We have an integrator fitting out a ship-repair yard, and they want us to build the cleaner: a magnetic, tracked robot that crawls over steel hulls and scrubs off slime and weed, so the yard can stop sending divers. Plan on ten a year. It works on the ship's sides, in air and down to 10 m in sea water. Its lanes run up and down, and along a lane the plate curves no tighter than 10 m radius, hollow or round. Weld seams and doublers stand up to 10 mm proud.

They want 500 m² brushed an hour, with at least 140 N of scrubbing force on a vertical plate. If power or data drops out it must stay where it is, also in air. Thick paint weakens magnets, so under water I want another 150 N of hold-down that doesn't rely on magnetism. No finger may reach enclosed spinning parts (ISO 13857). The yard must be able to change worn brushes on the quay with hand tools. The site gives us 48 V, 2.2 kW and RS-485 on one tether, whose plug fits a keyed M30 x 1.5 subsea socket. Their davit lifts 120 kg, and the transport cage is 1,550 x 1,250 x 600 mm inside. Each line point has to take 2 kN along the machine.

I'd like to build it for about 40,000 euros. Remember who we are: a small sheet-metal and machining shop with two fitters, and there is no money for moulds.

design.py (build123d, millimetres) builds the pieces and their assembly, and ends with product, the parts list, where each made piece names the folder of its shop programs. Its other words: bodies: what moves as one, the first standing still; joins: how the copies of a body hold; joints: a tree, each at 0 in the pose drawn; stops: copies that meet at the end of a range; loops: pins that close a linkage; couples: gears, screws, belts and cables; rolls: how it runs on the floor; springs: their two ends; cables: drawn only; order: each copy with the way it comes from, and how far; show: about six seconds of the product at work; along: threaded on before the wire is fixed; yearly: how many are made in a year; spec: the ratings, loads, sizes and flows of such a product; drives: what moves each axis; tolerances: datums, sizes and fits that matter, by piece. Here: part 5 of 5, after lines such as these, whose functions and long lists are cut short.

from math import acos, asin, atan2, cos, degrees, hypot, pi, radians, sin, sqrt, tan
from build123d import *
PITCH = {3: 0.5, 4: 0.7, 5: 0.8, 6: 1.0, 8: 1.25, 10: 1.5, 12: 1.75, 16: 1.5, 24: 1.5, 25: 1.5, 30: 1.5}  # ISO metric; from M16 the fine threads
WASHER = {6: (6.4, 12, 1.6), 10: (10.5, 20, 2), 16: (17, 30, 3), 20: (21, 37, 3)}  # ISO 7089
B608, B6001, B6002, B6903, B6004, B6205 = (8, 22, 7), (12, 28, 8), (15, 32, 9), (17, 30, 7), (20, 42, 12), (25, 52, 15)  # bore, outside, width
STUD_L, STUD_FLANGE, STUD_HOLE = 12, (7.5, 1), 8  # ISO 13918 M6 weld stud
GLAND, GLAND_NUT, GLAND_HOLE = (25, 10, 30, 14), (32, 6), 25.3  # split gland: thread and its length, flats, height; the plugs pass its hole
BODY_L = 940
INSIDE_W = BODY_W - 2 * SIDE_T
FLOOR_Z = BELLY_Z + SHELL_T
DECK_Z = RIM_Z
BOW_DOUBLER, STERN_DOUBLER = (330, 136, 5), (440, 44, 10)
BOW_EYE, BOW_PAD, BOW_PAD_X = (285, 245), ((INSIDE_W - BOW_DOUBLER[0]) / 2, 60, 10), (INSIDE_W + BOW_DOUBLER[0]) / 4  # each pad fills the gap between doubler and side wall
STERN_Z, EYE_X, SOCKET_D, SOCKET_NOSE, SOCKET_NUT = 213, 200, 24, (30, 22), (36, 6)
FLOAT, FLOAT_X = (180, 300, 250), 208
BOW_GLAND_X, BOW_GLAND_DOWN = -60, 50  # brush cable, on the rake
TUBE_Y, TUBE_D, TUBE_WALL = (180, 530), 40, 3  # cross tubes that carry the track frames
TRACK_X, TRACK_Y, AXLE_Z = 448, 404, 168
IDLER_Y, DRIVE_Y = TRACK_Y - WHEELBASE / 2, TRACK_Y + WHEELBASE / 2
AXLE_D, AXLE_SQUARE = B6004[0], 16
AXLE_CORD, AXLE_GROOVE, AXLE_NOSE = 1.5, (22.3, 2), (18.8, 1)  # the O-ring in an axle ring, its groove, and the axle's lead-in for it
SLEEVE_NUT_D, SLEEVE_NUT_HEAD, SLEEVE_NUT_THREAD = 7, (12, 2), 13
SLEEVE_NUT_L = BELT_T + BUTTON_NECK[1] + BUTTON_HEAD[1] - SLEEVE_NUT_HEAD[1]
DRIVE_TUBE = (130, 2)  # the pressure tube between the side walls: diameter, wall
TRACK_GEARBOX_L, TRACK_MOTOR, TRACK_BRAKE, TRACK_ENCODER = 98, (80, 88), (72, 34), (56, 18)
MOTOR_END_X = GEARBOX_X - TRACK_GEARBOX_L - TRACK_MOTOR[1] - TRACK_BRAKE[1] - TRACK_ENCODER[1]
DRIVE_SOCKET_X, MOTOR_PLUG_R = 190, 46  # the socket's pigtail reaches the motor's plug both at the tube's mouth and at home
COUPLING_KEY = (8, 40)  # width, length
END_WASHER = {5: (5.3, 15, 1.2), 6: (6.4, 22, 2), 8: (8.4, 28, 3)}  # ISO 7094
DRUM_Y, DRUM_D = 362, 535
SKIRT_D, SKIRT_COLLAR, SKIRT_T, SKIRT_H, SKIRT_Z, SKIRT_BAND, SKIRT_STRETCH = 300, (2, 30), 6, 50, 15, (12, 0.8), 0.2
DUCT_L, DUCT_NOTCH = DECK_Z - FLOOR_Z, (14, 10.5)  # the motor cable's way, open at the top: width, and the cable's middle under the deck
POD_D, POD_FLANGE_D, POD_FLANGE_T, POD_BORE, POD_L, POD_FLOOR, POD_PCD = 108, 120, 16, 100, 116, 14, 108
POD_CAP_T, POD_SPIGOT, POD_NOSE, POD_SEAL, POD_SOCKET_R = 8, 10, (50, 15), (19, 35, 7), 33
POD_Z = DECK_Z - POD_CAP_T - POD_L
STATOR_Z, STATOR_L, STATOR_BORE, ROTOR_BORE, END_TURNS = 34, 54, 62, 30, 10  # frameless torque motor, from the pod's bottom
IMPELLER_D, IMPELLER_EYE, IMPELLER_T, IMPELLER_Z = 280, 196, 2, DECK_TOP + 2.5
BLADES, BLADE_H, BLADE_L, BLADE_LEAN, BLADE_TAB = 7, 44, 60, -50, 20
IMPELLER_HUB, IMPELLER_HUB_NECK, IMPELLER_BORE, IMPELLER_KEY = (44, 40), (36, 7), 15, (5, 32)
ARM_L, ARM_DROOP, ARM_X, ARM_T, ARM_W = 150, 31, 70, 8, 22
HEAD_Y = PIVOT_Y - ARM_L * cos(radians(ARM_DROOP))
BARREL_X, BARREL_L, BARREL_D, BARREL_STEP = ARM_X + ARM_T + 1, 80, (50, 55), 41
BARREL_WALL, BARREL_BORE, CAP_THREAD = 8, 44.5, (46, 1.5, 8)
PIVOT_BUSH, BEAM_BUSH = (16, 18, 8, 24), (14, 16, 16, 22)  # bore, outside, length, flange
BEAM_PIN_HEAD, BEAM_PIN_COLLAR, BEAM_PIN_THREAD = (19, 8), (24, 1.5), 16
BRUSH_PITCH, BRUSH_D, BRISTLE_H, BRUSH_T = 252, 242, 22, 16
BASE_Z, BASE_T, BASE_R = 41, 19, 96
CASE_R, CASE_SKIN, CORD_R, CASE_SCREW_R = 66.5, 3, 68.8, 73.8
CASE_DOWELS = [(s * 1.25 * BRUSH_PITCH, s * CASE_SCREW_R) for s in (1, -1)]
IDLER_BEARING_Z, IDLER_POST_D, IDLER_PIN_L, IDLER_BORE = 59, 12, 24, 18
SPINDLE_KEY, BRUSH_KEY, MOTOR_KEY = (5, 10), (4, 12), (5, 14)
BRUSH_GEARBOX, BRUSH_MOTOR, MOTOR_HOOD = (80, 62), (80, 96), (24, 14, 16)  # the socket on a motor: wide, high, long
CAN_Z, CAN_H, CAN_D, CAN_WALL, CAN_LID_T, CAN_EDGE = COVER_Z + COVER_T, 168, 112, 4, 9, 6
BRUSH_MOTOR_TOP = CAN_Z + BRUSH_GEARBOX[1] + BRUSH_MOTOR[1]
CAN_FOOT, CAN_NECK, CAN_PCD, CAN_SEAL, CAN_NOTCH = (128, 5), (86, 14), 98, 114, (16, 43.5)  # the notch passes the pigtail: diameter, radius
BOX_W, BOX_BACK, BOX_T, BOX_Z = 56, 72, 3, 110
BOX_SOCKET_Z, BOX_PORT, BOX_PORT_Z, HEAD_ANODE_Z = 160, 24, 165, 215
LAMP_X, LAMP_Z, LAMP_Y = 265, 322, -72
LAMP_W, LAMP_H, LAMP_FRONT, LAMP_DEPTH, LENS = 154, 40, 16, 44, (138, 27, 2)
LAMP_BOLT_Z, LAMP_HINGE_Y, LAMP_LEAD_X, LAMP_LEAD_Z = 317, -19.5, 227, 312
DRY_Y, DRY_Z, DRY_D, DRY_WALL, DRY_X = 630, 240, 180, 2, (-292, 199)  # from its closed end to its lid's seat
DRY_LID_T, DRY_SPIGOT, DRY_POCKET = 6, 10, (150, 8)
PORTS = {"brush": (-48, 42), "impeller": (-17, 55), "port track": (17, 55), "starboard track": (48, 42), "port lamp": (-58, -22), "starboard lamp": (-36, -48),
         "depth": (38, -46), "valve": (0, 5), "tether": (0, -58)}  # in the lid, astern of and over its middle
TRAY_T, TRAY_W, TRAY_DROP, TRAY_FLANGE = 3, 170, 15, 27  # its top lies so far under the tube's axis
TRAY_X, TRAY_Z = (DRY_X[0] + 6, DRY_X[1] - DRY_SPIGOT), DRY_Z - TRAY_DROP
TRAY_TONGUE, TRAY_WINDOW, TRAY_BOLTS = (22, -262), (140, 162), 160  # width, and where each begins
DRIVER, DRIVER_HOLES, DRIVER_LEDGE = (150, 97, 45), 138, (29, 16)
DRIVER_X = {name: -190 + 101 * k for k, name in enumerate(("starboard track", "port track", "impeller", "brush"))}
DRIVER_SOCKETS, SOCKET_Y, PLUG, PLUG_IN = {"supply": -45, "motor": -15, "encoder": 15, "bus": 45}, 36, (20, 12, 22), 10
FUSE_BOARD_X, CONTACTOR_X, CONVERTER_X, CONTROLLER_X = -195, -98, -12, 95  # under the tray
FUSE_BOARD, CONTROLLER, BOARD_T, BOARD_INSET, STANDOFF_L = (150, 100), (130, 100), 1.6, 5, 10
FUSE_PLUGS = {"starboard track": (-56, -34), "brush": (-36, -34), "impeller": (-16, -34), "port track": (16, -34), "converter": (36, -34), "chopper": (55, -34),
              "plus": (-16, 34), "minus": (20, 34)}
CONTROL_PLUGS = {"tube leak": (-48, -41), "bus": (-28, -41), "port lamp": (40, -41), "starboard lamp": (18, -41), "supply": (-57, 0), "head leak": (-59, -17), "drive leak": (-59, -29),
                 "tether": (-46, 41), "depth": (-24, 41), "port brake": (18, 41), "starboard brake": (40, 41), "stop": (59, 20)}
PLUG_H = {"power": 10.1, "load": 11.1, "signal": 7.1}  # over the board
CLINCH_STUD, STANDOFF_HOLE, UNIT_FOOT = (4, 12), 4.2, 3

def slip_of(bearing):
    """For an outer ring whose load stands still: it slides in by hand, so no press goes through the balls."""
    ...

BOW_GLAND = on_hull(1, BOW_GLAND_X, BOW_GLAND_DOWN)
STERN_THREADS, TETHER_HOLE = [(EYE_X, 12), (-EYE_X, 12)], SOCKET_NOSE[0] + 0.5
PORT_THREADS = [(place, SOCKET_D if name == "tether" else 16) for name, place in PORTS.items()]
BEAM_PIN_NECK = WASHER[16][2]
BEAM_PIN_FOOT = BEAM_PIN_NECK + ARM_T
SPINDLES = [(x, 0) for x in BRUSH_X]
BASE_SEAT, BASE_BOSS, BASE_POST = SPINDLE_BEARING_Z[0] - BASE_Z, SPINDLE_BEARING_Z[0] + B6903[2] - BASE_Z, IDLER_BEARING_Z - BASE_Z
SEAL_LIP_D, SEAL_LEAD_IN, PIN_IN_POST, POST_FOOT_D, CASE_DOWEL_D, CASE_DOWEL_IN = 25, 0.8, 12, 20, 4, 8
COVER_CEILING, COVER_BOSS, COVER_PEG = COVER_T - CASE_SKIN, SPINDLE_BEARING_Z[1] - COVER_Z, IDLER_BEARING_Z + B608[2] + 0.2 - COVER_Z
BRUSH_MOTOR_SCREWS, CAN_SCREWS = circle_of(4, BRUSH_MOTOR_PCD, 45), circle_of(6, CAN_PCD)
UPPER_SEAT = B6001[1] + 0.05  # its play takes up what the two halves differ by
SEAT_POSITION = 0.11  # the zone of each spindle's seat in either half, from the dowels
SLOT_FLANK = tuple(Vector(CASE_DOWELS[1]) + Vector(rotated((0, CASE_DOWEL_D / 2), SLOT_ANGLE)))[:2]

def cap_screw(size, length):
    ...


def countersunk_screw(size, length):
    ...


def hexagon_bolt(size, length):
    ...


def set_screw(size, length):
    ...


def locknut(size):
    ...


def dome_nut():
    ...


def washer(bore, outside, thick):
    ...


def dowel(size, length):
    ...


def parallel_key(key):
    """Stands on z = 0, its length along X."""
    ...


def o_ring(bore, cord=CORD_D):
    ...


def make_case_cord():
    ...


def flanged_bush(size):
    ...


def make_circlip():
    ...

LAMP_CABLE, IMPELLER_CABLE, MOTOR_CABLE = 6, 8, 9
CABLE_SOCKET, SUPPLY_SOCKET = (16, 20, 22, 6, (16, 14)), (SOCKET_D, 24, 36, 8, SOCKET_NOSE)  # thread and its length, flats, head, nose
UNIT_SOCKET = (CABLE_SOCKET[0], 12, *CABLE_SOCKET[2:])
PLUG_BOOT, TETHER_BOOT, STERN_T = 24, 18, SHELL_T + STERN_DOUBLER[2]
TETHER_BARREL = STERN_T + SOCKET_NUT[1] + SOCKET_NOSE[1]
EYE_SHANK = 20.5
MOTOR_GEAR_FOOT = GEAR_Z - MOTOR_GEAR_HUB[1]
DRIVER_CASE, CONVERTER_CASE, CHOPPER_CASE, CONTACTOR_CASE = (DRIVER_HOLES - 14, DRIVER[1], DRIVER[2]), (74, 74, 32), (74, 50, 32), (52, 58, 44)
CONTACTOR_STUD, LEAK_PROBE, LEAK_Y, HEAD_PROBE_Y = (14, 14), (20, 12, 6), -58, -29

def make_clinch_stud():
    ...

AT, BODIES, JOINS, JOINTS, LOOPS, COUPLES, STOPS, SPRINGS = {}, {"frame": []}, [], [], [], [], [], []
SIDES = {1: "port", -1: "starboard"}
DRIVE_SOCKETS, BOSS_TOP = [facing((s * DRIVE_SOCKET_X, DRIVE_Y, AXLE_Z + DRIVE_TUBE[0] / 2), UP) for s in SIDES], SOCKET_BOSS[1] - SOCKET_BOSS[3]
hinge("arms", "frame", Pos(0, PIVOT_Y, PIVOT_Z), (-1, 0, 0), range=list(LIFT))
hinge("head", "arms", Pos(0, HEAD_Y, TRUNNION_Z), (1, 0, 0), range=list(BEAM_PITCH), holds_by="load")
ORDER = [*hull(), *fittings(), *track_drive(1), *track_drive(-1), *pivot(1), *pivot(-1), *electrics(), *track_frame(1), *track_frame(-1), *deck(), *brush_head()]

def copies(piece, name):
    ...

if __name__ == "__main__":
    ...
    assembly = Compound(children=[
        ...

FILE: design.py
        *copies(o_ring(CAN_SEAL), "Can O-ring"),  # Can O-ring
        *copies(o_ring(AXLE_D, AXLE_CORD), "Axle O-ring"),  # Axle O-ring
        *copies(make_case_cord(), "Case cord"),  # Case cord
        *copies(make_circlip(), "Circlip"),  # Circlip
        *copies(flanged_bush(PIVOT_BUSH), "Pivot bush"),  # Pivot bush
        *copies(flanged_bush(BEAM_BUSH), "Beam bush"),  # Beam bush
        *copies(parallel_key(COUPLING_KEY), "Coupling key"),  # Coupling key
        *copies(parallel_key(IMPELLER_KEY), "Impeller key"),  # Impeller key
        *copies(parallel_key(MOTOR_KEY), "Motor key"),  # Motor key
        *copies(parallel_key(SPINDLE_KEY), "Spindle key"),  # Spindle key
        *copies(parallel_key(BRUSH_KEY), "Brush key"),  # Brush key
        *copies(washer(*END_WASHER[5]), "End washer M5"),  # End washer M5
        *copies(washer(*END_WASHER[6]), "End washer M6"),  # End washer M6
        *copies(washer(*END_WASHER[8]), "End washer M8"),  # End washer M8
        *copies(washer(*WASHER[20]), "Washer M20"),  # Washer M20
        *copies(washer(*WASHER[16]), "Washer M16"),  # Washer M16
        *copies(locknut(4), "Locknut M4"),  # Locknut M4
        *copies(washer(*WASHER[6]), "Washer M6"),  # Washer M6
        *copies(locknut(6), "Locknut M6"),  # Locknut M6
        *copies(washer(*WASHER[10]), "Washer M10"),  # Washer M10
        *copies(locknut(10), "Locknut M10"),  # Locknut M10
        *copies(cap_screw(6, 20), "Flange screw"),  # Flange screw
        *copies(cap_screw(6, 25), "Sprocket screw"),  # Sprocket screw
        *copies(cap_screw(6, 16), "Cap screw M6"),  # Cap screw M6
        *copies(cap_screw(8, 20), "Shaft screw"),  # Shaft screw
        *copies(cap_screw(5, 14), "Block screw"),  # Block screw
        *copies(cap_screw(5, 12), "Cap screw M5"),  # Cap screw M5
        *copies(cap_screw(5, 16), "Boss screw"),  # Boss screw
        *copies(cap_screw(5, 16), "Guide screw"),  # Guide screw
        *copies(cap_screw(5, 25), "Yoke screw"),  # Yoke screw
        *copies(cap_screw(4, 20), "Case screw"),  # Case screw
        *copies(cap_screw(4, 10), "Unit screw"),  # Unit screw
        *copies(cap_screw(3, 8), "Board screw"),  # Board screw
        *copies(countersunk_screw(4, 16), "Countersunk screw M4"),  # Countersunk screw M4
        *copies(countersunk_screw(5, 16), "Countersunk screw M5"),  # Countersunk screw M5
        *copies(countersunk_screw(6, 20), "Countersunk screw M6"),  # Countersunk screw M6
        *copies(hexagon_bolt(8, 30), "Roller screw"),  # Roller screw
        *copies(hexagon_bolt(8, 25), "Front roller screw"),  # Front roller screw
        *copies(hexagon_bolt(8, 16), "Axle screw"),  # Axle screw
        *copies(hexagon_bolt(10, 30), "Pivot bolt"),  # Pivot bolt
        *copies(hexagon_bolt(6, 50), "Lamp bolt"),  # Lamp bolt
        *copies(countersunk_screw(4, 12), "Deck screw"),  # Deck screw
        *copies(set_screw(6, 8), "Set screw"),  # Set screw
        *copies(dome_nut(), "Dome nut"),  # Dome nut
        *copies(dowel(CASE_DOWEL_D, 2 * CASE_DOWEL_IN), "Case dowel"),  # Case dowel
        *copies(dowel(B608[0], IDLER_PIN_L), "Idler pin"),  # Idler pin
        *copies(make_clinch_stud(), "Clinch stud"),  # Clinch stud
        *copies(washer(3, STANDOFF_HOLE, STANDOFF_L), "Standoff"),  # Standoff
    ])

BAR, STAINLESS, SPRING_STEEL = "aluminium 6061-T6", "stainless steel 316", "stainless spring steel 301"
SHEET = "aluminium 5052-H32"
DUPLEX = "stainless steel 316"
BEARING_STEEL = "stainless steel 420"
FOAM = "foam"  # rigid closed-cell PVC of 150 kg/m3, good for 100 m of water
ACETAL, NBR = "acetal (POM)", "rubber NBR"
HULL_GREY, DRUM_GREY, HEAD_GREY, PIVOT_GREY, BLACK = "#c4c7c5 paint", "#cfd1ce paint", "#a3aab2 paint", "#aeaca5 paint", "#18191a paint"
STEEL, ANODISED = "stainless steel", "aluminium"
# Belt and "clip chain" are one bought part: its rubber, and the cords, rods and clips moulded into it
TRACK = "snowmobile rubber track belt, 42 pitches of 50.5 mm, 230 wide, with steel cords and clips and glass-fibre rods"
TRACK_DRIVE = "brushless servo motor 48 V 400 W 3000 rpm, geared 160:1, with spring-applied brake 12 V and encoder, on one socket"
BRUSH_DRIVE = "brushless motor 48 V 500 W 3000 rpm, geared 10:1, with Hall sensors"
IMPELLER_MOTOR = "frameless torque motor 100 x 54, 48 V 600 W 800 rpm, with Hall sensors"
BRUSH = "disc brush 242, polypropylene back, nylon bristles"
DRIVER_UNIT = "brushless driver 48 V 30 A, RS-485, Hall and encoder inputs, with its keyed plugs"
MAGNET = "sealed holding magnet 32 x 7.5, neodymium N52M, two-pole Halbach, in a laser-welded 316L can, countersunk for M5, 150 N at a gap of 1.25 mm"
LAMP = "LED bar lamp 12 V 18 W IP68, six LEDs, with its lead"


def made(folder, material, finish, **more):
    return {"folder": folder, "material": material, "finish": finish, **more}


def bought(name, finish, **more):
    return {"bought": name, "finish": finish, **more}


def thread(male, size, pitch, start, end, at=(0, 0)):
    return {"male": male, "d": size, "pitch": pitch, "from": [*at, start], "to": [*at, end]}


def nose_thread(male, socket):
    *_, head, (nose, length) = socket
    return thread(male, nose, PITCH[nose], head + length, head + 1)


def socket_threads(socket):
    return [thread(True, socket[0], PITCH[socket[0]], 0, -socket[1]), nose_thread(True, socket)]


# Rails
#   48 V 50 A from the isolated surface unit and its breaker, through the stern's socket, the lid's and the contactor to the fuse board's six outputs.
#     The stop button at the surface lies in the contactor coil's circuit. The contactor cuts the drivers, and its auxiliary contact the brakes' 12 V, so they close by their springs.
#     Above 53 V the brake chopper, behind a 10 A fuse, burns what the motors give back: it can take 280 W, and a descent in air gives 120.
#   12 V 10 A from the converter, behind a 5 A fuse, to the controller, which has a 7.5 A fuse and makes its own 3.3 V.
# Loads, at their plate ratings
#   track motors, 2 x 10 A            a driver each, 15 A fuses      one cable each, with 3 x 1.5 mm2 and cores for Hall sensors, encoder, brake and leak probe
#   brush motor, 12 A                 its driver, 20 A               3 x 1.5 mm2 and cores for Hall sensors and leak probe, through the bow and a slack loop to the can's socket
#   impeller motor, 14 A, held to 7   its driver, 20 A               3 x 1.5 mm2 and Hall cores, through the duct's notch and down to the pod's socket
#   track brakes, 2 x 12 V 0.9 A      controller, a switch and a 1.5 A resettable fuse each; they close when power or signal is lost
#   lamps, 2 x 12 V 1.5 A             controller, a switch and a 2 A resettable fuse each; 2 x 0.75 mm2, through the bow
#   depth sensor, three leak probes   controller, I2C and a filtered, clamped input each; the probes sense damp in the dry tube, the drive tube and the brush head, in any attitude
#   drivers, surface                  controller, two RS-485 lines
# Heat: at 2.2 kW the tray's units lose 80 W. Wings, pads and air pass 6.5 W/K to the tube, so the tray stands 12 K over the sea; a 20 m descent in air puts 14 kJ, 5 K, into tray and tube.
# Only the three thick leads of socket and contactor are single cores; every other cable is one sheath round all its cores
def cable(diameter, *corners, colour="black", head=0):
    """Runs straight from corner to corner, and round each at a little over three diameters; the last corners may ride on the brush head."""
    points = [Vector(c) for c in corners]
    ways = [(b - a).normalized() for a, b in zip(points, points[1:])]
    through = [(0, points[0], ways[0])]
    for k, (corner, a, b) in enumerate(zip(points[1:], ways, ways[1:]), 1):
        back = 3.3 * diameter * tan(radians(a.get_angle(b) / 2))
        through += [(k, corner - a * back, a), (k, corner + b * back, b)]
    through.append((len(ways), points[-1], ways[-1]))
    return {"d": diameter, "finish": colour + " rubber",
            "through": [["head" if k >= len(points) - head else "frame", [round(v, 2) for v in at], [round(v, 4) for v in way]] for k, at, way in through]}


def over(start, z, end, *via):
    """From one terminal to that height, across, and back to another."""
    return start, (*start[:2], z), *[(*p, z) for p in via], (*end[:2], z), end


def above(x, y, height):
    return x, DRY_Y + y, TRAY_Z + height


def beneath(x, y, depth):
    return above(x, y, -TRAY_T - depth)


def at_port(name, x, aside=0, up=0):
    return x, DRY_Y + PORTS[name][0] + aside, DRY_Z + PORTS[name][1] + up


def plug(driver, socket, aside=0, height=DRIVER_LEDGE[1] - PLUG_IN):
    return above(DRIVER_X[driver] - SOCKET_Y, DRIVER_SOCKETS[socket] + aside, height)


def tube_wiring():
    """Inside the dry tube. Supplies pass round the tray's far end, and the thin leads through its window at the lid."""
    board, face, far, window = STANDOFF_L - TRAY_T + BOARD_T, DRY_X[1] + DRY_LID_T, TRAY_X[0] + 10, TRAY_WINDOW[1] + 6
    tail, thick = face - CABLE_SOCKET[1], face - SUPPLY_SOCKET[1]
    kind = lambda name: "power" if name == "supply" else "load" if name.endswith(("lamp", "brake", "stop")) else "signal"
    fuse = lambda name, depth=board + PLUG_H["power"]: beneath(FUSE_BOARD_X + FUSE_PLUGS[name][1], FUSE_PLUGS[name][0], depth)
    control = lambda name, depth=0: beneath(CONTROLLER_X + CONTROL_PLUGS[name][1], CONTROL_PLUGS[name][0], depth or board + PLUG_H[kind(name)])
    into = lambda name, depth: (control(name, depth), control(name))
    stud, lug = CONTACTOR_STUD[0] + 4, CONTACTOR_CASE[2] + 8
    unit_end = lambda way, y, out=0: beneath(CONVERTER_X + way * (CONVERTER_CASE[0] / 2 + out), y, 22)
    runs = [cable(7, at_port("tether", thick, -4), beneath(140, -4, 40), beneath(90, -4, lug), beneath(CONTACTOR_X + stud, 0, lug), colour="red"),
            cable(7, beneath(CONTACTOR_X - stud, 0, lug), fuse("plus", lug), fuse("plus"), colour="red"),
            cable(7, at_port("tether", thick, 4), beneath(140, 4, 40), beneath(90, 8, lug), beneath(0, 20, lug), fuse("minus", lug), fuse("minus")),
            cable(3, at_port("tether", thick, 0, -8), beneath(150, 0, 48), beneath(100, -14, 60), beneath(-20, -14, 37), beneath(CONTACTOR_X + CONTACTOR_CASE[1] / 2, -14, 37), colour="yellow"),
            cable(3, at_port("tether", thick, 0, 8), beneath(160, 0, 32), *into("tether", 32), colour="grey"),
            cable(4, beneath(CONTACTOR_X + CONTACTOR_CASE[1] / 2, 20, 38), beneath(-20, 20, 38), *into("stop", 38), colour="yellow"),
            cable(5, fuse("converter"), fuse("converter", 44), beneath(-150, 36, 44), beneath(-137, -42, 40), beneath(-100, -42, 22), unit_end(-1, -42)),
            cable(5, fuse("chopper"), fuse("chopper", 38), beneath(-140, 55, 38), beneath(-100, 55, 22), unit_end(-1, 55)),
            cable(5, unit_end(1, -57), unit_end(1, -57, 12), beneath(60, -57, 36), *into("supply", 36)),
            cable(3, beneath(CONTACTOR_X, LEAK_Y, LEAK_PROBE[2]), beneath(CONTACTOR_X, LEAK_Y, 40), *into("tube leak", 40), colour="blue"),
            cable(3, at_port("depth", tail), beneath(170, 38, 28), beneath(152, 30, 30), *into("depth", 30), colour="grey"),
            cable(4, at_port("port lamp", tail), beneath(window, -58, 4), beneath(window - 8, -50, 46), beneath(120, -30, 46), *into("port lamp", 46)),
            cable(4, at_port("starboard lamp", tail), beneath(window, -36, 30), beneath(140, -36, 40), *into("starboard lamp", 40))]
    for name, height, via in (("starboard track", 54, []), ("brush", 62, [(-240, -57), (30, -57)]), ("impeller", 62, [(-240, -30), (-70, -30)]), ("port track", 76, [(-235, -28)])):
        y = FUSE_PLUGS[name][0]
        runs.append(cable(7, fuse(name), fuse(name, 42), beneath(far, y, 42), above(far, y, height), *[above(*p, height) for p in via], plug(name, "supply", 0, height), plug(name, "supply")))
    for name, via in (("starboard track", [(-160, 33, 68), (100, 33, 68)]), ("port track", [(-70, 17, 72)]), ("impeller", []), ("brush", [])):
        *_, level = end = at_port(name, tail, 0, 2)
        start = plug(name, "motor", 0, via[0][2] if via else level - TRAY_Z)
        runs.append(cable(8, plug(name, "motor"), start, *[above(*p) for p in via], at_port(name, tail - 40, 0, 2), end))
    for name, y in (("starboard track", 34), ("port track", 26)):
        brake = name.replace("track", "brake")
        runs += [cable(4, plug(name, "encoder"), plug(name, "encoder", 0, 52), above(DRIVER_X[name], y, 52), above(110, y, 52), at_port(name, tail - 25, -4, -4), at_port(name, tail, -4, -4), colour="green"),
                 cable(4, at_port(name, tail, 4, -4), at_port(name, window, 4, -4), beneath(window, CONTROL_PLUGS[brake][0], 34), *into(brake, 34))]
    for port, probe, y in (("port track", "drive leak", -30), ("brush", "head leak", -44)):
        runs.append(cable(3, at_port(port, tail, 0, -6), at_port(port, window + 5, 0, -6), beneath(window + 5, y, 22), beneath(110, y + 6, 24), beneath(CONTROLLER_X, y, 27), *into(probe, 27), colour="blue"))
    chain = list(DRIVER_X)[::-1]
    runs.append(cable(4, *into("bus", 35)[::-1], beneath(window, 58, 35), above(window, 58, 51), plug(chain[0], "bus", 4, 51), plug(chain[0], "bus", 4), colour="grey"))
    return runs + [cable(4, *over(plug(a, "bus", -4), TRAY_Z + 50, plug(b, "bus", 4)), colour="grey") for a, b in zip(chain, chain[1:])]


def plug_end(socket):
    """How far a plug's cable begins from the face that its socket sits on."""
    return socket[3] + socket[4][1] + PLUG_BOOT


def wet_cables():
    """From the plugs on the lid through the flooded body. Each comes out whole: it has a plug at both ends, or its plug passes the hole of a slit grommet."""
    face, proud = DRY_X[1] + DRY_LID_T, BOSS_TOP + plug_end(UNIT_SOCKET)
    out = lambda name, x, socket=CABLE_SOCKET: (at_port(name, face + plug_end(socket)), at_port(name, x))
    shelf, wall = FLOOR_Z + FLOAT[2] + 5, INSIDE_W / 2 - 9  # over the floats, and between them and the side wall
    runs = [cable(12, *out("tether", 302, SUPPLY_SOCKET), (302, 715, 250), (270, 860, 250), (0, 860, STERN_Z), (0, BODY_L - STERN_T - SUPPLY_SOCKET[3] - TETHER_BOOT, STERN_Z))]
    for s, side in SIDES.items():
        lead = (s * DRIVE_SOCKET_X, DRIVE_Y, AXLE_Z + DRIVE_TUBE[0] / 2 + proud)
        level = lead[2] + 30
        way = [(290, 760, level)] if s > 0 else [(280, 748, 295), (-20, 748, 295), (-110, DRIVE_Y, level)]
        runs.append(cable(MOTOR_CABLE, *out(side + " track", way[0][0]), *way, (*lead[:2], level), lead))
        way = [(wall, TUBE_Y[1], 250), (wall, TUBE_Y[0], LAMP_LEAD_Z)] if s > 0 else [(wall, TUBE_Y[1], 215), (wall, TUBE_Y[0], 215), (s * LAMP_LEAD_X, 130, 215)]
        runs.append(cable(LAMP_CABLE, *out(side + " lamp", 285), *way, (s * LAMP_LEAD_X, 50, LAMP_LEAD_Z), (s * LAMP_LEAD_X, LAMP_Y + LAMP_DEPTH, LAMP_LEAD_Z)))
    # It passes the duct's grommet straight, and leans aside on its way down, to have room for its bends
    notch, riser, lead = DECK_Z - DUCT_NOTCH[1], DRUM_Y + POD_FLANGE_D / 2 + 8, (0, DRUM_Y + POD_SOCKET_R, POD_Z - plug_end(UNIT_SOCKET))
    runs.append(cable(IMPELLER_CABLE, *out("impeller", 279), (279, 540, shelf + 2), (100, 515, notch), (0, 515, notch), (0, riser, notch), (52, riser - 2, lead[2] - 28), (*lead[:2], lead[2] - 28), lead))
    gland, lead = lambda out: tuple(BOW_GLAND.origin + BOW_GLAND.z_dir * out), HEAD_Y + BOX_BACK + proud
    return runs + [cable(MOTOR_CABLE, *out("brush", 292), (292, 524, shelf + 1), (200, TUBE_Y[0] - 20, shelf), gland(-95), gland(50), (BOW_GLAND_X, -22, 62), (0, lead + 30, 62),
                         (0, lead + 30, BOX_SOCKET_Z), (0, lead, BOX_SOCKET_Z), head=2)]


def pigtails():
    """On the dry side of the motors' sockets; and the leads of the two far leak probes."""
    inside, level, end = BOSS_TOP - UNIT_SOCKET[1], AXLE_Z + MOTOR_PLUG_R, MOTOR_END_X + TRACK_ENCODER[1] - PLUG_IN
    runs = [cable(6, *[(s * x, DRIVE_Y, z) for x, z in ((DRIVE_SOCKET_X, AXLE_Z + DRIVE_TUBE[0] / 2 + inside), (DRIVE_SOCKET_X, level), (end, level))]) for s in SIDES]
    runs.append(cable(6, *[(0, DRUM_Y + POD_SOCKET_R, POD_Z + z) for z in (UNIT_SOCKET[1], STATOR_Z - END_TURNS)]))
    riser, top = CAN_D / 2 - CAN_WALL - 4.5, BRUSH_MOTOR_TOP + MOTOR_HOOD[1] / 2
    runs.append(cable(6, *[(0, HEAD_Y + y, z) for y, z in ((BOX_BACK + inside, BOX_SOCKET_Z), (riser, BOX_SOCKET_Z), (riser, top), (-PLUG_IN, top))], head=4))
    probe, rim = MOTOR_END_X - LEAK_PROBE[2], BRUSH_MOTOR_TOP + LEAK_PROBE[2] / 2
    return runs + [cable(2, *[(x, DRIVE_Y, AXLE_Z + z) for x, z in ((probe, 0), (probe - 8, 0), (probe - 8, 20), (MOTOR_END_X, 20))], colour="blue"),
                   cable(2, *[(0, HEAD_Y + y, rim) for y in (HEAD_PROBE_Y + LEAK_PROBE[1] / 2, -MOTOR_HOOD[2])], colour="blue", head=2)]


def case_half(face, inward, second, seat, z):
    """A half of the gear case is measured from its joint face, the first dowel's hole, and the second's hole or slot."""
    depth = face + inward * CASE_DOWEL_IN / 2
    return {"datums": [[BRUSH_PITCH / 4, CASE_SCREW_R, face], [*CASE_DOWELS[0], depth], [*second, depth]],
            "features": [{"at": [*at, z], "d": seat, "position": SEAT_POSITION} for at in SPINDLES]}


CABLES = tube_wiring() + wet_cables() + pigtails()

product = {
    "name": "Magnetic tracked hull cleaning robot",
    "yearly": 10,
    "pieces": {
        "Shell": made("shell", SHEET, HULL_GREY),
        "Side wall": made("side_wall", SHEET, HULL_GREY),
        "Gusset": made("gusset", SHEET, HULL_GREY),
        "Bow doubler": made("bow_doubler", SHEET, HULL_GREY),
        "Bow pad": made("bow_pad", SHEET, HULL_GREY, threads=[thread(False, 12, PITCH[12], 0, BOW_PAD[2], (BOW_EYE[0] - BOW_PAD_X, 0))]),
        "Stern doubler": made("stern_doubler", SHEET, HULL_GREY, threads=[thread(False, size, PITCH[size], 0, STERN_DOUBLER[2], (x, 0)) for x, size in STERN_THREADS]),
        "Deck": made("deck", SHEET, HULL_GREY),
        "Rim side": made("rim_side", BAR, HULL_GREY),
        "Rim end": made("rim_end", BAR, HULL_GREY),
        "Cross tube": made("cross_tube", BAR, HULL_GREY),
        "Tube plug": made("tube_plug", BAR, HULL_GREY),
        "Drive boss": made("drive_boss", BAR, HULL_GREY),
        "Drive tube": made("drive_tube", BAR, HULL_GREY),
        "Cradle": made("cradle", SHEET, HULL_GREY),
        "Yoke": made("yoke", SHEET, ANODISED),
        "Dry tube": made("dry_tube", BAR, ANODISED),
        "Dry end": made("dry_end", BAR, ANODISED),
        "Dry ring": made("dry_ring", BAR, ANODISED),

        "Dry lid": made("dry_lid", BAR, ANODISED, threads=[thread(False, size, PITCH[size], DRY_LID_T, DRY_LID_T - DRY_POCKET[1], at) for at, size in PORT_THREADS]),
        "Float": made("float", FOAM, "#d8c35a plastic"),
        "Duct": made("duct", BAR, HULL_GREY),
        "Skirt collar": made("skirt_collar", BAR, HULL_GREY),
        "Socket boss": made("socket_boss", BAR, HULL_GREY),
        "Pod": made("pod", BAR, ANODISED),
        "Pod cap": made("pod_cap", BAR, ANODISED),
        "Impeller shaft": made("impeller_shaft", STAINLESS, STEEL),
        "Impeller hub": made("impeller_hub", BAR, BLACK),
        "Impeller disc": made("impeller_disc", SHEET, BLACK),
        "Impeller shroud": made("impeller_shroud", SHEET, BLACK),
        "Blade": made("blade", SHEET, BLACK),
        "Guard": made("guard", SHEET, BLACK),
        "Drum base": made("drum_base", "ABS", DRUM_GREY),
        "Vane": made("vane", "ABS", DRUM_GREY),
        "Drum lid": made("drum_lid", "ABS", DRUM_GREY),
        "Rail": made("rail", BAR, HEAD_GREY),
        "Rocker": made("rocker", BAR, HEAD_GREY),
        "Rocker bush": made("rocker_bush", "phenolic laminate", "#6b4a2b plastic"),
        "Rocker pin": made("rocker_pin", BAR, ANODISED),
        "Inner plate": made("inner_plate", SHEET, HEAD_GREY),
        "Outer plate": made("outer_plate", SHEET, HEAD_GREY),
        "Spacer": made("spacer", BAR, ANODISED),
        "Rail spacer": made("rail_spacer", BAR, ANODISED),
        "Collar": made("collar", BAR, ANODISED),
        "Tube cap": made("tube_cap", SHEET, ANODISED),
        "Hanger": made("hanger", BAR, ANODISED),
        "Rocker hanger": made("rocker_hanger", BAR, ANODISED),
        "Guide": made("guide", BAR, ANODISED),
        "Guide button": made("guide_button", ACETAL, "black plastic"),
        "Axle sleeve": made("axle_sleeve", STAINLESS, STEEL),
        "Hanger sleeve": made("hanger_sleeve", STAINLESS, STEEL),
        "Drive hub": made("drive_hub", BAR, ANODISED),
        "Idler hub": made("idler_hub", BAR, ANODISED),
        "Idler cam": made("idler_cam", BAR, ANODISED),
        "Cam block": made("cam_block", BAR, ANODISED),
        "Cartridge": made("cartridge", BAR, ANODISED),
        "Sprocket": made("sprocket", ACETAL, "#c08a5a plastic"),
        "Roller": made("roller", ACETAL, "black plastic"),
        "Idler axle": made("idler_axle", STAINLESS, STEEL),
        "Axle ring": made("axle_ring", STAINLESS, STEEL),
        "Roller axle": made("roller_axle", STAINLESS, STEEL),
        "Beam pin": made("beam_pin", DUPLEX, STEEL, threads=[thread(True, BEAM_PIN_THREAD, PITCH[BEAM_PIN_THREAD], -BEAM_PIN_FOOT, -BEAM_PIN_NECK)]),
        "Drive shaft": made("drive_shaft", DUPLEX, STEEL),  # from strain-hardened bar
        "Coupling": made("coupling", DUPLEX, STEEL),
        "Pivot shaft": made("pivot_shaft", DUPLEX, STEEL),
        "Spindle": made("spindle", DUPLEX, STEEL),
        "Pivot bracket": made("pivot_bracket", BAR, PIVOT_GREY),
        "Barrel": made("barrel", BAR, PIVOT_GREY, threads=[thread(False, *CAP_THREAD[:2], BARREL_L, BARREL_L - CAP_THREAD[2])]),
        "Barrel cap": made("barrel_cap", ACETAL, "#1c4f94 plastic", threads=[thread(True, *CAP_THREAD[:2], -2, -CAP_THREAD[2])]),
        "Left-hand spring": made("left_hand_spring", SPRING_STEEL, STEEL),
        "Right-hand spring": made("right_hand_spring", SPRING_STEEL, STEEL),
        "Arm": made("arm", DUPLEX, "#7b6052 paint", threads=[thread(False, BEAM_PIN_THREAD, PITCH[BEAM_PIN_THREAD], ARM_T, 0, (ARM_L, 0))]),
        "Beam base": made("beam_base", BAR, HEAD_GREY),
        "Beam cover": made("beam_cover", BAR, HEAD_GREY),
        "Can": made("can", BAR, HEAD_GREY),
        "Can lid": made("can_lid", BAR, HEAD_GREY),
        "Trunnion": made("trunnion", BAR, HEAD_GREY),
        "Cable box": made("cable_box", SHEET, HEAD_GREY),
        "Box floor": made("box_floor", SHEET, HEAD_GREY),
        "Brush hub": made("brush_hub", BAR, ANODISED),
        "Spindle gear": made("spindle_gear", BAR, ANODISED),
        "Motor gear": made("motor_gear", "case-hardening steel 16MnCr5", "blackened steel"),
        "Idler gear": made("idler_gear", ACETAL, "white plastic"),
        "Lamp bracket": made("lamp_bracket", STAINLESS, BLACK),
        "Control tray": made("control_tray", SHEET, ANODISED),
        "Fuse board": made("fuse_board", "FR4", "green plastic"),
        "Controller": made("controller", "FR4", "green plastic"),
        "Track belt": bought(TRACK, "black rubber", material="rubber NR", grams=4000),
        "Track clip chain": bought(TRACK, "zinc steel", material="steel DC01", grams=480),
        "Magnet": bought(MAGNET, STEEL, material=STAINLESS, grams=41),
        "Magnet screw": {"bought": "ISO10642 M5x20", "material": STAINLESS},
        "Button screw": {"bought": "ISO10642 M5x16", "material": STAINLESS},
        "Sleeve nut": bought("flat-head sleeve nut M5, 7 x 19, with hexagon socket", STEEL, material=STAINLESS, threads=[thread(False, 5, PITCH[5], -SLEEVE_NUT_L, SLEEVE_NUT_THREAD - SLEEVE_NUT_L)]),
        "Magnet nut": bought("flanged locknut DIN 6926 M5", STEEL, material=STAINLESS, grams=2, threads=[thread(False, 5, PITCH[5], 0, 7)]),
        "Track gearbox": bought(TRACK_DRIVE, ANODISED, grams=2300),
        "Track output": bought(TRACK_DRIVE, STEEL, grams=350),
        "Track motor": bought(TRACK_DRIVE, BLACK, grams=1500),
        "Track brake": bought(TRACK_DRIVE, "zinc steel", grams=450),
        "Track encoder": bought(TRACK_DRIVE, "black plastic", grams=60),
        "Impeller stator": bought(IMPELLER_MOTOR, "copper", grams=1700),
        "Impeller rotor": bought(IMPELLER_MOTOR, "blackened steel", grams=700),
        "Brush gearmotor": bought(BRUSH_DRIVE, BLACK, grams=2900, threads=[thread(False, 6, PITCH[6], 0, 14, at) for at in BRUSH_MOTOR_SCREWS]),
        "Brush output": bought(BRUSH_DRIVE, STEEL, grams=110, threads=[thread(False, 5, PITCH[5], MOTOR_GEAR_FOOT + 0.5, MOTOR_GEAR_FOOT + 13.5)]),
        "Brush back": bought(BRUSH, "#c3c5c3 plastic", material="PP", grams=480),
        "Bristles": bought(BRUSH, "black plastic", material="PA6", grams=150),
        "Tufts": bought(BRUSH, "#ece8dc plastic", material="PA6", grams=50),
        "Lamp": bought(LAMP, BLACK, material="aluminium A380", grams=250),
        "Lamp reflector": bought(LAMP, "#f0f0ea plastic", grams=15),
        "Lamp lens": bought(LAMP, "clear", material="PC", grams=9),
        "Motor driver": bought(DRIVER_UNIT, BLACK, grams=380),
        "Plug": bought(DRIVER_UNIT, "green plastic", material="PA6", grams=6),
        "Motor plug": bought("keyed plug for the motors' sockets, with push-in crimp contacts", "green plastic", material="PA6", grams=6),
        "Heat pad": bought("thermal gap pad 400 x 18 x 3.5, 3 W/mK, self-adhesive, with a slip film", "grey rubber", material="silicone", grams=70),
        "Converter": bought("DC/DC converter 48 V to 12 V 10 A", ANODISED, grams=280),
        "Brake chopper": bought("brake chopper, on at 53 V, with its 10 ohm 150 W resistor", ANODISED, grams=220),
        "Contactor": bought("DC contactor 48 V 100 A with an auxiliary contact, coil 48 V 2 W", "black plastic", grams=200),
        "Leak probe": bought("leak sensor probe, resistive, trips on damp air or a drop", "blue plastic", grams=5),
        "Tether socket": bought("subsea socket M30 for rear mounting, keyed, 2 x 70 A and 4 x 5 A, moulded on its cable", STEEL, material=STAINLESS, grams=200,
                                threads=[thread(True, SOCKET_NOSE[0], PITCH[SOCKET_NOSE[0]], TETHER_BARREL, 0)]),
        "Socket nut": bought("thin nut M30 x 1.5", STEEL, material=STAINLESS, threads=[thread(False, SOCKET_NOSE[0], PITCH[SOCKET_NOSE[0]], 0, SOCKET_NUT[1])]),
        "Supply socket": bought("subsea bulkhead socket M24, keyed, 2 x 70 A and 4 x 5 A, with O-ring", STEEL, material=STAINLESS, grams=200, threads=socket_threads(SUPPLY_SOCKET)),
        "Supply plug": bought("subsea plug for the M24 socket, keyed, moulded on its cable", "black rubber", material="rubber CR", grams=60, threads=[nose_thread(False, SUPPLY_SOCKET)]),
        "Cable socket": bought("subsea bulkhead socket M16, keyed, 3 x 20 A and 12 x 2 A, with O-ring", STEEL, material=STAINLESS, grams=55, threads=socket_threads(CABLE_SOCKET)),
        "Unit socket": bought("subsea bulkhead socket M16, short, keyed, 3 x 20 A and 12 x 2 A, with O-ring and pigtail", STEEL, material=STAINLESS, grams=45, threads=socket_threads(UNIT_SOCKET)),
        "Cable plug": bought("subsea plug for the M16 socket, keyed, moulded on its cable", "black rubber", material="rubber CR", grams=20, threads=[nose_thread(False, CABLE_SOCKET)]),
        "Depth sensor": bought("depth and temperature sensor M16, 2 bar, I2C, with O-ring", STEEL, material=STAINLESS, grams=50, threads=[thread(True, 16, 1.5, 0, -20)]),
        "Relief valve": bought("relief valve and vacuum test port M16, opens at 0.3 bar, with O-ring", STEEL, material=STAINLESS, grams=50, threads=[thread(True, 16, 1.5, 0, -20)]),
        "Skirt": bought("rubber pipe sleeve 300 x 6, 50 long", "black rubber", material="rubber EPDM"),
        "Skirt band": bought("worm-drive hose clip 300 to 320, 12 wide", STEEL, material=STAINLESS),
        "Weld stud": bought("weld stud ISO 13918 M6 x 12, AlMg3", ANODISED, material=SHEET, threads=[thread(True, 6, PITCH[6], STUD_L, STUD_FLANGE[1] + 0.5)]),
        "Bow gland": bought("split cable gland M25 x 1.5 for a 9 mm cable", "black plastic", material="PA6", threads=[thread(True, GLAND[0], PITCH[GLAND[0]], 0, -GLAND[1])]),
        "Grommet": bought("slit cable grommet for a 25 mm hole in 2 mm sheet and a 6 mm cable", "black rubber", material="rubber EPDM"),
        "Duct grommet": bought("slit cable grommet for a 14 mm notch in 2 mm sheet and an 8 mm cable", "black rubber", material="rubber EPDM"),
        "Gland nut": bought("split gland nut M25 x 1.5", "black plastic", material="PA6", threads=[thread(False, GLAND[0], PITCH[GLAND[0]], 0, GLAND_NUT[1])]),
        "Eye bolt": bought("eye bolt DIN 580 M12", STEEL, material=STAINLESS, grams=180, threads=[thread(True, 12, PITCH[12], 0, -EYE_SHANK)]),
        "Anode": bought("zinc disc anode 64", "zinc", material="zinc", grams=280),
        "Head anode": bought("zinc disc anode 40", "zinc", material="zinc", grams=55),
        "Bearing 6205 inner ring": {"bought": "BEARING 6205", "material": BEARING_STEEL},
        "Bearing 6205 outer ring": {"bought": "BEARING 6205", "material": BEARING_STEEL},
        "Bearing 6004 inner ring": {"bought": "BEARING 6004", "material": BEARING_STEEL},
        "Bearing 6004 outer ring": {"bought": "BEARING 6004", "material": BEARING_STEEL},
        "Bearing 6002 inner ring": {"bought": "BEARING 6002", "material": BEARING_STEEL},
        "Bearing 6002 outer ring": {"bought": "BEARING 6002", "material": BEARING_STEEL},
        "Bearing 6903 inner ring": {"bought": "BEARING 6903", "material": BEARING_STEEL},
        "Bearing 6903 outer ring": {"bought": "BEARING 6903", "material": BEARING_STEEL},
        "Bearing 6001 inner ring": {"bought": "BEARING 6001", "material": BEARING_STEEL},
        "Bearing 6001 outer ring": {"bought": "BEARING 6001", "material": BEARING_STEEL},
        "Bearing 608 inner ring": {"bought": "BEARING 608", "material": BEARING_STEEL},
        "Bearing 608 outer ring": {"bought": "BEARING 608", "material": BEARING_STEEL},
        "Drive seal": bought("lip seal 24 x 40 x 7 for 5 bar, with dust lip", "black rubber", material=NBR),
        "Idler seal": bought("lip seal 25 x 42 x 7 for 5 bar, with dust lip", "black rubber", material=NBR),
        "Pod seal": bought("lip seal 19 x 35 x 7 for 5 bar, with dust lip", "black rubber", material=NBR),
        "Spindle seal": bought("twin-lip seal 16 x 28 x 7 for 5 bar, greased between the lips", "black rubber", material=NBR),
        "Cartridge O-ring": {"bought": "ORING 119x2", "material": NBR},
        "Pod O-ring": {"bought": "ORING 97x2", "material": NBR},
        "Lid O-ring": {"bought": "ORING 173x2", "material": NBR},
        "Can O-ring": {"bought": "ORING 114x2", "material": NBR},
        "Axle O-ring": {"bought": "ORING 20x1.5", "material": NBR},
        "Case cord": bought("O-ring cord 2 mm, spliced", "black rubber", material=NBR),
        "Circlip": bought("circlip DIN 472 52 x 2", "blackened steel", material="spring steel", flexible=True),
        "Pivot bush": bought("flanged polymer bush 16 x 18 x 8", "#444444 plastic", material=ACETAL),
        "Beam bush": bought("flanged polymer bush 14 x 16 x 16", "#444444 plastic", material=ACETAL),
        "Coupling key": bought("parallel key DIN 6885 A 8 x 7 x 40", STEEL, material="steel C45"),
        "Impeller key": bought("parallel key DIN 6885 A 5 x 5 x 32", STEEL, material=STAINLESS),
        "Motor key": bought("parallel key DIN 6885 A 5 x 5 x 14", STEEL, material="steel C45"),
        "Spindle key": bought("parallel key DIN 6885 A 5 x 5 x 10", STEEL, material="steel C45"),
        "Brush key": bought("parallel key DIN 6885 A 4 x 4 x 12", STEEL, material=STAINLESS),
        "End washer M5": bought("large washer ISO 7094 M5", STEEL, material=STAINLESS),
        "End washer M6": bought("large washer ISO 7094 M6", STEEL, material=STAINLESS),
        "End washer M8": bought("large washer ISO 7094 M8", STEEL, material=STAINLESS),
        "Washer M20": {"bought": "ISO7089 M20", "material": STAINLESS},
        "Washer M16": {"bought": "ISO7089 M16", "material": STAINLESS},
        "Locknut M4": {"bought": "ISO10511 M4", "material": STAINLESS},
        "Washer M6": {"bought": "ISO7089 M6", "material": STAINLESS},
        "Locknut M6": {"bought": "ISO7040 M6", "material": STAINLESS},
        "Washer M10": {"bought": "ISO7089 M10", "material": STAINLESS},
        "Locknut M10": {"bought": "ISO7040 M10", "material": STAINLESS},
        "Flange screw": {"bought": "ISO4762 M6x20", "material": STAINLESS},
        "Sprocket screw": {"bought": "ISO4762 M6x25", "material": STAINLESS},
        "Cap screw M6": {"bought": "ISO4762 M6x16", "material": STAINLESS},
        "Shaft screw": {"bought": "ISO4762 M8x20", "material": STAINLESS},
        "Block screw": {"bought": "ISO4762 M5x14", "material": STAINLESS},
        "Cap screw M5": {"bought": "ISO4762 M5x12", "material": STAINLESS},
        "Boss screw": {"bought": "ISO4762 M5x16", "material": STAINLESS},
        "Guide screw": {"bought": "ISO4762 M5x16", "material": STAINLESS},
        "Yoke screw": {"bought": "ISO4762 M5x25", "material": STAINLESS},
        "Case screw": {"bought": "ISO4762 M4x20", "material": STAINLESS},
        "Unit screw": {"bought": "ISO4762 M4x10", "material": STAINLESS},
        "Board screw": {"bought": "ISO4762 M3x8", "material": STAINLESS},
        "Countersunk screw M4": {"bought": "ISO10642 M4x16", "material": STAINLESS},
        "Countersunk screw M5": {"bought": "ISO10642 M5x16", "material": STAINLESS},
        "Countersunk screw M6": {"bought": "ISO10642 M6x20", "material": STAINLESS},
        "Roller screw": {"bought": "ISO4017 M8x30", "material": STAINLESS},
        "Front roller screw": {"bought": "ISO4017 M8x25", "material": STAINLESS},
        "Axle screw": {"bought": "ISO4017 M8x16", "material": STAINLESS},
        "Pivot bolt": {"bought": "ISO4017 M10x30", "material": STAINLESS},
        "Lamp bolt": {"bought": "ISO4017 M6x50", "material": STAINLESS},
        "Deck screw": {"bought": "ISO10642 M4x12", "material": STAINLESS},
        "Set screw": {"bought": "ISO4026 M6x8", "material": STAINLESS},
        "Dome nut": {"bought": "DIN1587 M10", "material": STAINLESS},
        "Case dowel": {"bought": "ISO2338 4x16", "material": STAINLESS},
        "Idler pin": {"bought": "ISO2338 8x24", "material": STAINLESS},
        "Clinch stud": {"bought": "STUD M4x12"},
        "Standoff": {"bought": "STANDOFF M3x10"},
    },
    "bodies": BODIES,
    # Keys, dowels, bushes and lip seals are drawn at their nominal size; they are sold with their oversize
    "joins": JOINS,
    "joints": JOINTS,
    "loops": LOOPS,
    "stops": STOPS,
    "springs": SPRINGS,
    "couples": COUPLES,
    "rolls": {"along": [0, -1, 0], "wheels": [["port drive", "Sprocket-1"], ["starboard drive", "Sprocket-3"]]},
    "drives": [
        # 400 W at 3000 rpm through 160:1 and 83 % give 169 N m; the driver's current limit is 160, or 1810 N a track, at 18.75 rpm or 0.17 m/s.
        # A wall in air asks 45 N m of each track, and turning on it, with rubber on dry paint, up to 143.
        # The magnets pull about 150 N each through the paint. Bow up on a wall in air, weight and brush springs peel with 460 N m; against that
        # the magnets whose buttons lie in the guides hold at least 720 N m on a flat plate, 600 on a hull curved to 10 m and 500 at 5 m, hollow or round,
        # and the outer ones, through the belt's rods, up to as much again.
        *[{"joint": f"{side} drive", "by": [f"Track gearbox-{n}", f"Track output-{n}"], "rated": 110, "peak": 160, "speed": 112, "brake": True} for n, side in enumerate(SIDES.values(), 1)],
        # 500 W through 10:1 gives each brush 3.5 N m at 300 rpm; the current limit stands at that, so that one jammed brush shears no key.
        # The springs press the brushes on with 220 N, less or more the head's weight: 40 N under water, 150 N in air.
        {"joint": "brush motor", "by": ["Brush gearmotor-1", "Brush output-1"], "rated": 14, "peak": 14, "speed": 1800},
        # In water 7 N m turn it at about 290 rpm: it draws 22 l/s through the gap under the skirt, and the 3 kPa of suction add 220 N of grip.
        {"joint": "impeller", "by": ["Impeller stator-1", "Impeller rotor-1"], "rated": 7, "peak": 14, "speed": 4800},
    ],
    "tolerances": {"Beam base": case_half(BASE_T, -1, CASE_DOWELS[1], slip_of(B6903), BASE_SEAT + B6903[2] / 2),
                   "Beam cover": case_half(0, 1, SLOT_FLANK, UPPER_SEAT, COVER_BOSS + B6001[2] / 2)},
    "cables": CABLES,
    "order": ORDER,
    "show": [
        {"move": {"arms": 14, "head": 3}, "seconds": 1},
        {"move": {"arms": 0, "head": 0}, "seconds": 1},
        {"move": {"roll": 600, "brush motor": 2160, "impeller": 2880}, "seconds": 4, "steady": True},
    ],
    "spec": {"grams": 90000,
             "volts": 48, "watts": 2200, "ip": 68,
             "loads": [{"joint": "port drive", "newton_metres": 160}, {"joint": "brush motor", "newton_metres": 14},
                       {"on": "Eye bolt-1", "newtons": 2000, "way": [0, 1, 0], "at": [EYE_X, BODY_L + 50, STERN_Z]},
                       {"on": "Eye bolt-3", "newtons": 2000, "way": [0, -1, 0], "at": [BOW_EYE[0], -50, BOW_EYE[1]]}],
             "flows": [{"of": "water", "bar": 0.05, "in": [0, DRUM_Y, SKIRT_Z + 10], "out": [0, DRUM_Y + IMPELLER_D / 2 + 5, IMPELLER_Z + BLADE_H / 2], "bore": 8}]},
}
